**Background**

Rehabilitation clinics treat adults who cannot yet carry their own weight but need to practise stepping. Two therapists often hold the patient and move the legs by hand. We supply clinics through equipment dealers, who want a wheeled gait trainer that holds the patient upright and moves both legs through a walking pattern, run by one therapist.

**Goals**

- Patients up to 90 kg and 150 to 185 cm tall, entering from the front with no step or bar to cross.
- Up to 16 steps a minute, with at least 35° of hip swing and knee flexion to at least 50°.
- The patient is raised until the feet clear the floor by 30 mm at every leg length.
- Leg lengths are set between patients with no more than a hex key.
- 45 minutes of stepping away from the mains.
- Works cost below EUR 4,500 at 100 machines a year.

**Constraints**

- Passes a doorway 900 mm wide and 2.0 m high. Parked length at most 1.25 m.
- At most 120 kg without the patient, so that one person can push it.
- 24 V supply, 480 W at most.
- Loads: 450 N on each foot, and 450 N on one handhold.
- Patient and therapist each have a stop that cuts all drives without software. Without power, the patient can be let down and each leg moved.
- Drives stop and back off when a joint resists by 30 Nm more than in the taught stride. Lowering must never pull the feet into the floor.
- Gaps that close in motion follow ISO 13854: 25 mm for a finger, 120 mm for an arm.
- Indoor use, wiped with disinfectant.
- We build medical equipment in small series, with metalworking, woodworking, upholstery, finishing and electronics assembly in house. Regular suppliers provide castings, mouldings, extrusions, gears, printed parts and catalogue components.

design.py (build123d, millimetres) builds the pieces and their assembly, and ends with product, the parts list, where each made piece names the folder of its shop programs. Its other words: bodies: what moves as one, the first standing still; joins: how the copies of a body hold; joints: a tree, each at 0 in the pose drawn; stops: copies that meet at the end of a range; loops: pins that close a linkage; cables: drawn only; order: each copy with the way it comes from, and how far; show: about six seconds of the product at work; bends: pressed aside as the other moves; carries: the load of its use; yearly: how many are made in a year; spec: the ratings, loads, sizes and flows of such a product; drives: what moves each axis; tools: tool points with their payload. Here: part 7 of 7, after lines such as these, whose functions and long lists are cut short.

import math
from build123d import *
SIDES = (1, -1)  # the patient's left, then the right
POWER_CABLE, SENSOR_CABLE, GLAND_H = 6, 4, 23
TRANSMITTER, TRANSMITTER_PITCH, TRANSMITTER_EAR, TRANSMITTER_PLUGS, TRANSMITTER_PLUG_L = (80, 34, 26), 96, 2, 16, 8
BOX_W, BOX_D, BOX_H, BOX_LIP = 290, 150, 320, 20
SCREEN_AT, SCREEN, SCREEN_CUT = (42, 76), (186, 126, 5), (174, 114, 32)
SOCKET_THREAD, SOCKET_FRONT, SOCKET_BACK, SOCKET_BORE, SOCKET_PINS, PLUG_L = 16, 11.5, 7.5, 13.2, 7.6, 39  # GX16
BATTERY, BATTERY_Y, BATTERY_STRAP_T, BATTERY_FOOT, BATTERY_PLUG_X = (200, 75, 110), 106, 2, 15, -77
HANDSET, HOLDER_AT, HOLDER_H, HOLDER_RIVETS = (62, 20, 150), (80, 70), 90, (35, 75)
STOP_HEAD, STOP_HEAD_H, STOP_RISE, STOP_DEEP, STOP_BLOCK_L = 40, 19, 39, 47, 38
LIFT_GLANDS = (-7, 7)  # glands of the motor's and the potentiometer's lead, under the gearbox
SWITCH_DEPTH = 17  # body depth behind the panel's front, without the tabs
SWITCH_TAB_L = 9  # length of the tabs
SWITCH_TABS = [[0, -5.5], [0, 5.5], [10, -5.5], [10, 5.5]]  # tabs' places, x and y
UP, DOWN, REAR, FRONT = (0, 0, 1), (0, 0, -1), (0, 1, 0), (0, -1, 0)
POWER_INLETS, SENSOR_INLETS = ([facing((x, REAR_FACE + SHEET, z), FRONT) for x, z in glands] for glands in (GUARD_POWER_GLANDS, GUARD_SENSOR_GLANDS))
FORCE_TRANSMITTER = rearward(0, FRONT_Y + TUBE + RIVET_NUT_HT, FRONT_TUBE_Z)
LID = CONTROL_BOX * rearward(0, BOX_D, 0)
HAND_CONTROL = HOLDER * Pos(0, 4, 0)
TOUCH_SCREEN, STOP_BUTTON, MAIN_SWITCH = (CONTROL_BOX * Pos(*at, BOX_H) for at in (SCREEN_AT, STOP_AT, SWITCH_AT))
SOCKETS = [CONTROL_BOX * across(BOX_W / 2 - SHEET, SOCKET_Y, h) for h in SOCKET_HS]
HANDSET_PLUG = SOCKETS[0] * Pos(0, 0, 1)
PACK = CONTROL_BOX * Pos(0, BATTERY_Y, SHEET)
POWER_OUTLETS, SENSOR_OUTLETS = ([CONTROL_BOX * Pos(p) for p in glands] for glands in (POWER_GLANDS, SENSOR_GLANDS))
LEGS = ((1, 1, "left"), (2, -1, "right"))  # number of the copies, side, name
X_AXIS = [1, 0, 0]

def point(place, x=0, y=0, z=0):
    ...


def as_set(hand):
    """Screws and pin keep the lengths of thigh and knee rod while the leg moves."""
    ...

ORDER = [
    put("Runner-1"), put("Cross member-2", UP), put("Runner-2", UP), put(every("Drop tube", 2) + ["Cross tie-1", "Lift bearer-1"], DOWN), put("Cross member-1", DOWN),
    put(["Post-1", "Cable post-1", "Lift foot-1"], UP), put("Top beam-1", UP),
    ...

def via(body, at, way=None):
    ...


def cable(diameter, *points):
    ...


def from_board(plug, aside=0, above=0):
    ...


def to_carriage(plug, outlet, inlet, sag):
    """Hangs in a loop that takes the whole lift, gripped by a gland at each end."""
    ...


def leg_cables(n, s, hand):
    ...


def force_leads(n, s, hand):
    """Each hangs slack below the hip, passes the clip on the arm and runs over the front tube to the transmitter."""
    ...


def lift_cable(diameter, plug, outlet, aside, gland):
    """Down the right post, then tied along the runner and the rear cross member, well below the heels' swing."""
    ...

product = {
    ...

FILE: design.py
    # Supply: the 24 V 20 Ah battery feeds the board through a 25 A fuse; the two-pin charger socket takes 29.4 V, 2 A, behind a diode and a 3 A fuse.
    # Control rail, 24 V, 1 A: behind its own fuse and the main switch; it feeds the relay coils, the home sensors and the screen.
    # Drive rail, 24 V, 25 A: behind relays K1 and K2 in series; a resistor across K2 charges the capacitors first.
    # Each coil's current runs through the handset's stop and one block of the stop button, so that either button cuts all three drives; the controller sees the press and a welded contact.
    # Logic rail, 5 V, 1 A: a step-down converter on the board; it feeds the controller, both encoders, the lift's potentiometer and the handset.
    # Lift motor (4 A, barred while the legs step): a MOSFET H-bridge on two heat sinks, with an amplified current shunt, by the thick cable in the right post; its limit switches are inside the actuator.
    # Lift potentiometer: a controller input, by the thin cable in that post; stepping is barred below the height set for the thigh and shank lengths.
    # Left and right gait motor (10 A, 13.5 A peak, half a turn apart, both together capped at 456 W by the controller): one such bridge each, by the hanging loops; their worms hold without power.
    # Encoders and home sensors: controller inputs, by the four thin loops. Touch screen: 24 V and RS-485. Handset, which the patient holds while stepping: the six-pin socket.
    # Knee load cells and hip strain sensors: 5 V bridges, by the thin leads to the transmitter, which takes 24 V and RS-485 by a fifth thin loop. They read each joint's moment at every crank angle;
    # the controller stops and backs off at 30 Nm over the taught stride, or when the transmitter falls silent. The red knob under each gearbox frees its leg without power.
    "cables": [
        cable(POWER_CABLE, from_board("battery"), via("frame", point(PACK, BATTERY_PLUG_X, -BATTERY[1] / 2 - 4, BATTERY[2] / 3), REAR)),
        *[cable(2, from_board("switch", above=2.5 - x / 2), via("frame", point(MAIN_SWITCH, x, y, -SWITCH_DEPTH - SWITCH_TAB_L), UP)) for x, y in SWITCH_TABS[::2]],
        *[cable(2, from_board("stop", 2.5 * j - 5 * i), via("frame", point(STOP_BUTTON, 5 * i, j * (STOP_BLOCK_L / 2 - 5), -STOP_DEEP), UP)) for i in SIDES for j in SIDES],
        cable(SENSOR_CABLE, from_board("screen"), via("frame", point(TOUCH_SCREEN, -70, 0, -SCREEN_CUT[2]), UP)),
        *[cable(SENSOR_CABLE, from_board(plug), via("frame", point(socket, z=-SOCKET_BACK - 4), X_AXIS)) for plug, socket in zip(("handset", "charger"), SOCKETS)],
        cable(SENSOR_CABLE, via("frame", point(HANDSET_PLUG, z=PLUG_L), X_AXIS), via("frame", point(LID, -BOX_W / 2, BOX_H - 30, 30), (-1, 0, 0)), via("frame", point(HAND_CONTROL, 0, HANDSET[1] / 2, HANDSET[2]), DOWN)),
        lift_cable(POWER_CABLE, "lift", POWER_OUTLETS[0], 2.2, LIFT_GLANDS[0]),
        lift_cable(SENSOR_CABLE, "lift position", SENSOR_OUTLETS[4], -3.2, LIFT_GLANDS[1]),
        *[lead for leg in LEGS for lead in leg_cables(*leg) + force_leads(*leg)],
        cable(SENSOR_CABLE, *to_carriage("leg forces", SENSOR_OUTLETS[5], SENSOR_INLETS[4], 0), via("carriage", point(FORCE_TRANSMITTER, z=TRANSMITTER[2] + TRANSMITTER_PLUG_L), FRONT)),
    ],
    "order": ORDER,
    "show": [
        {"move": {"lift": 100, "left gait": 180, **as_set("left")}, "seconds": 1.5},
        {"move": {"left gait": 900, "right gait": 720, **as_set("left"), **as_set("right")}, "seconds": 6, "steady": True},
        {"move": {"lift": -70}, "seconds": 1.5},
    ],
    "spec": {"grams": 90000, "volts": 24, "watts": 480},  # the mass is an estimate, added up by groups
}
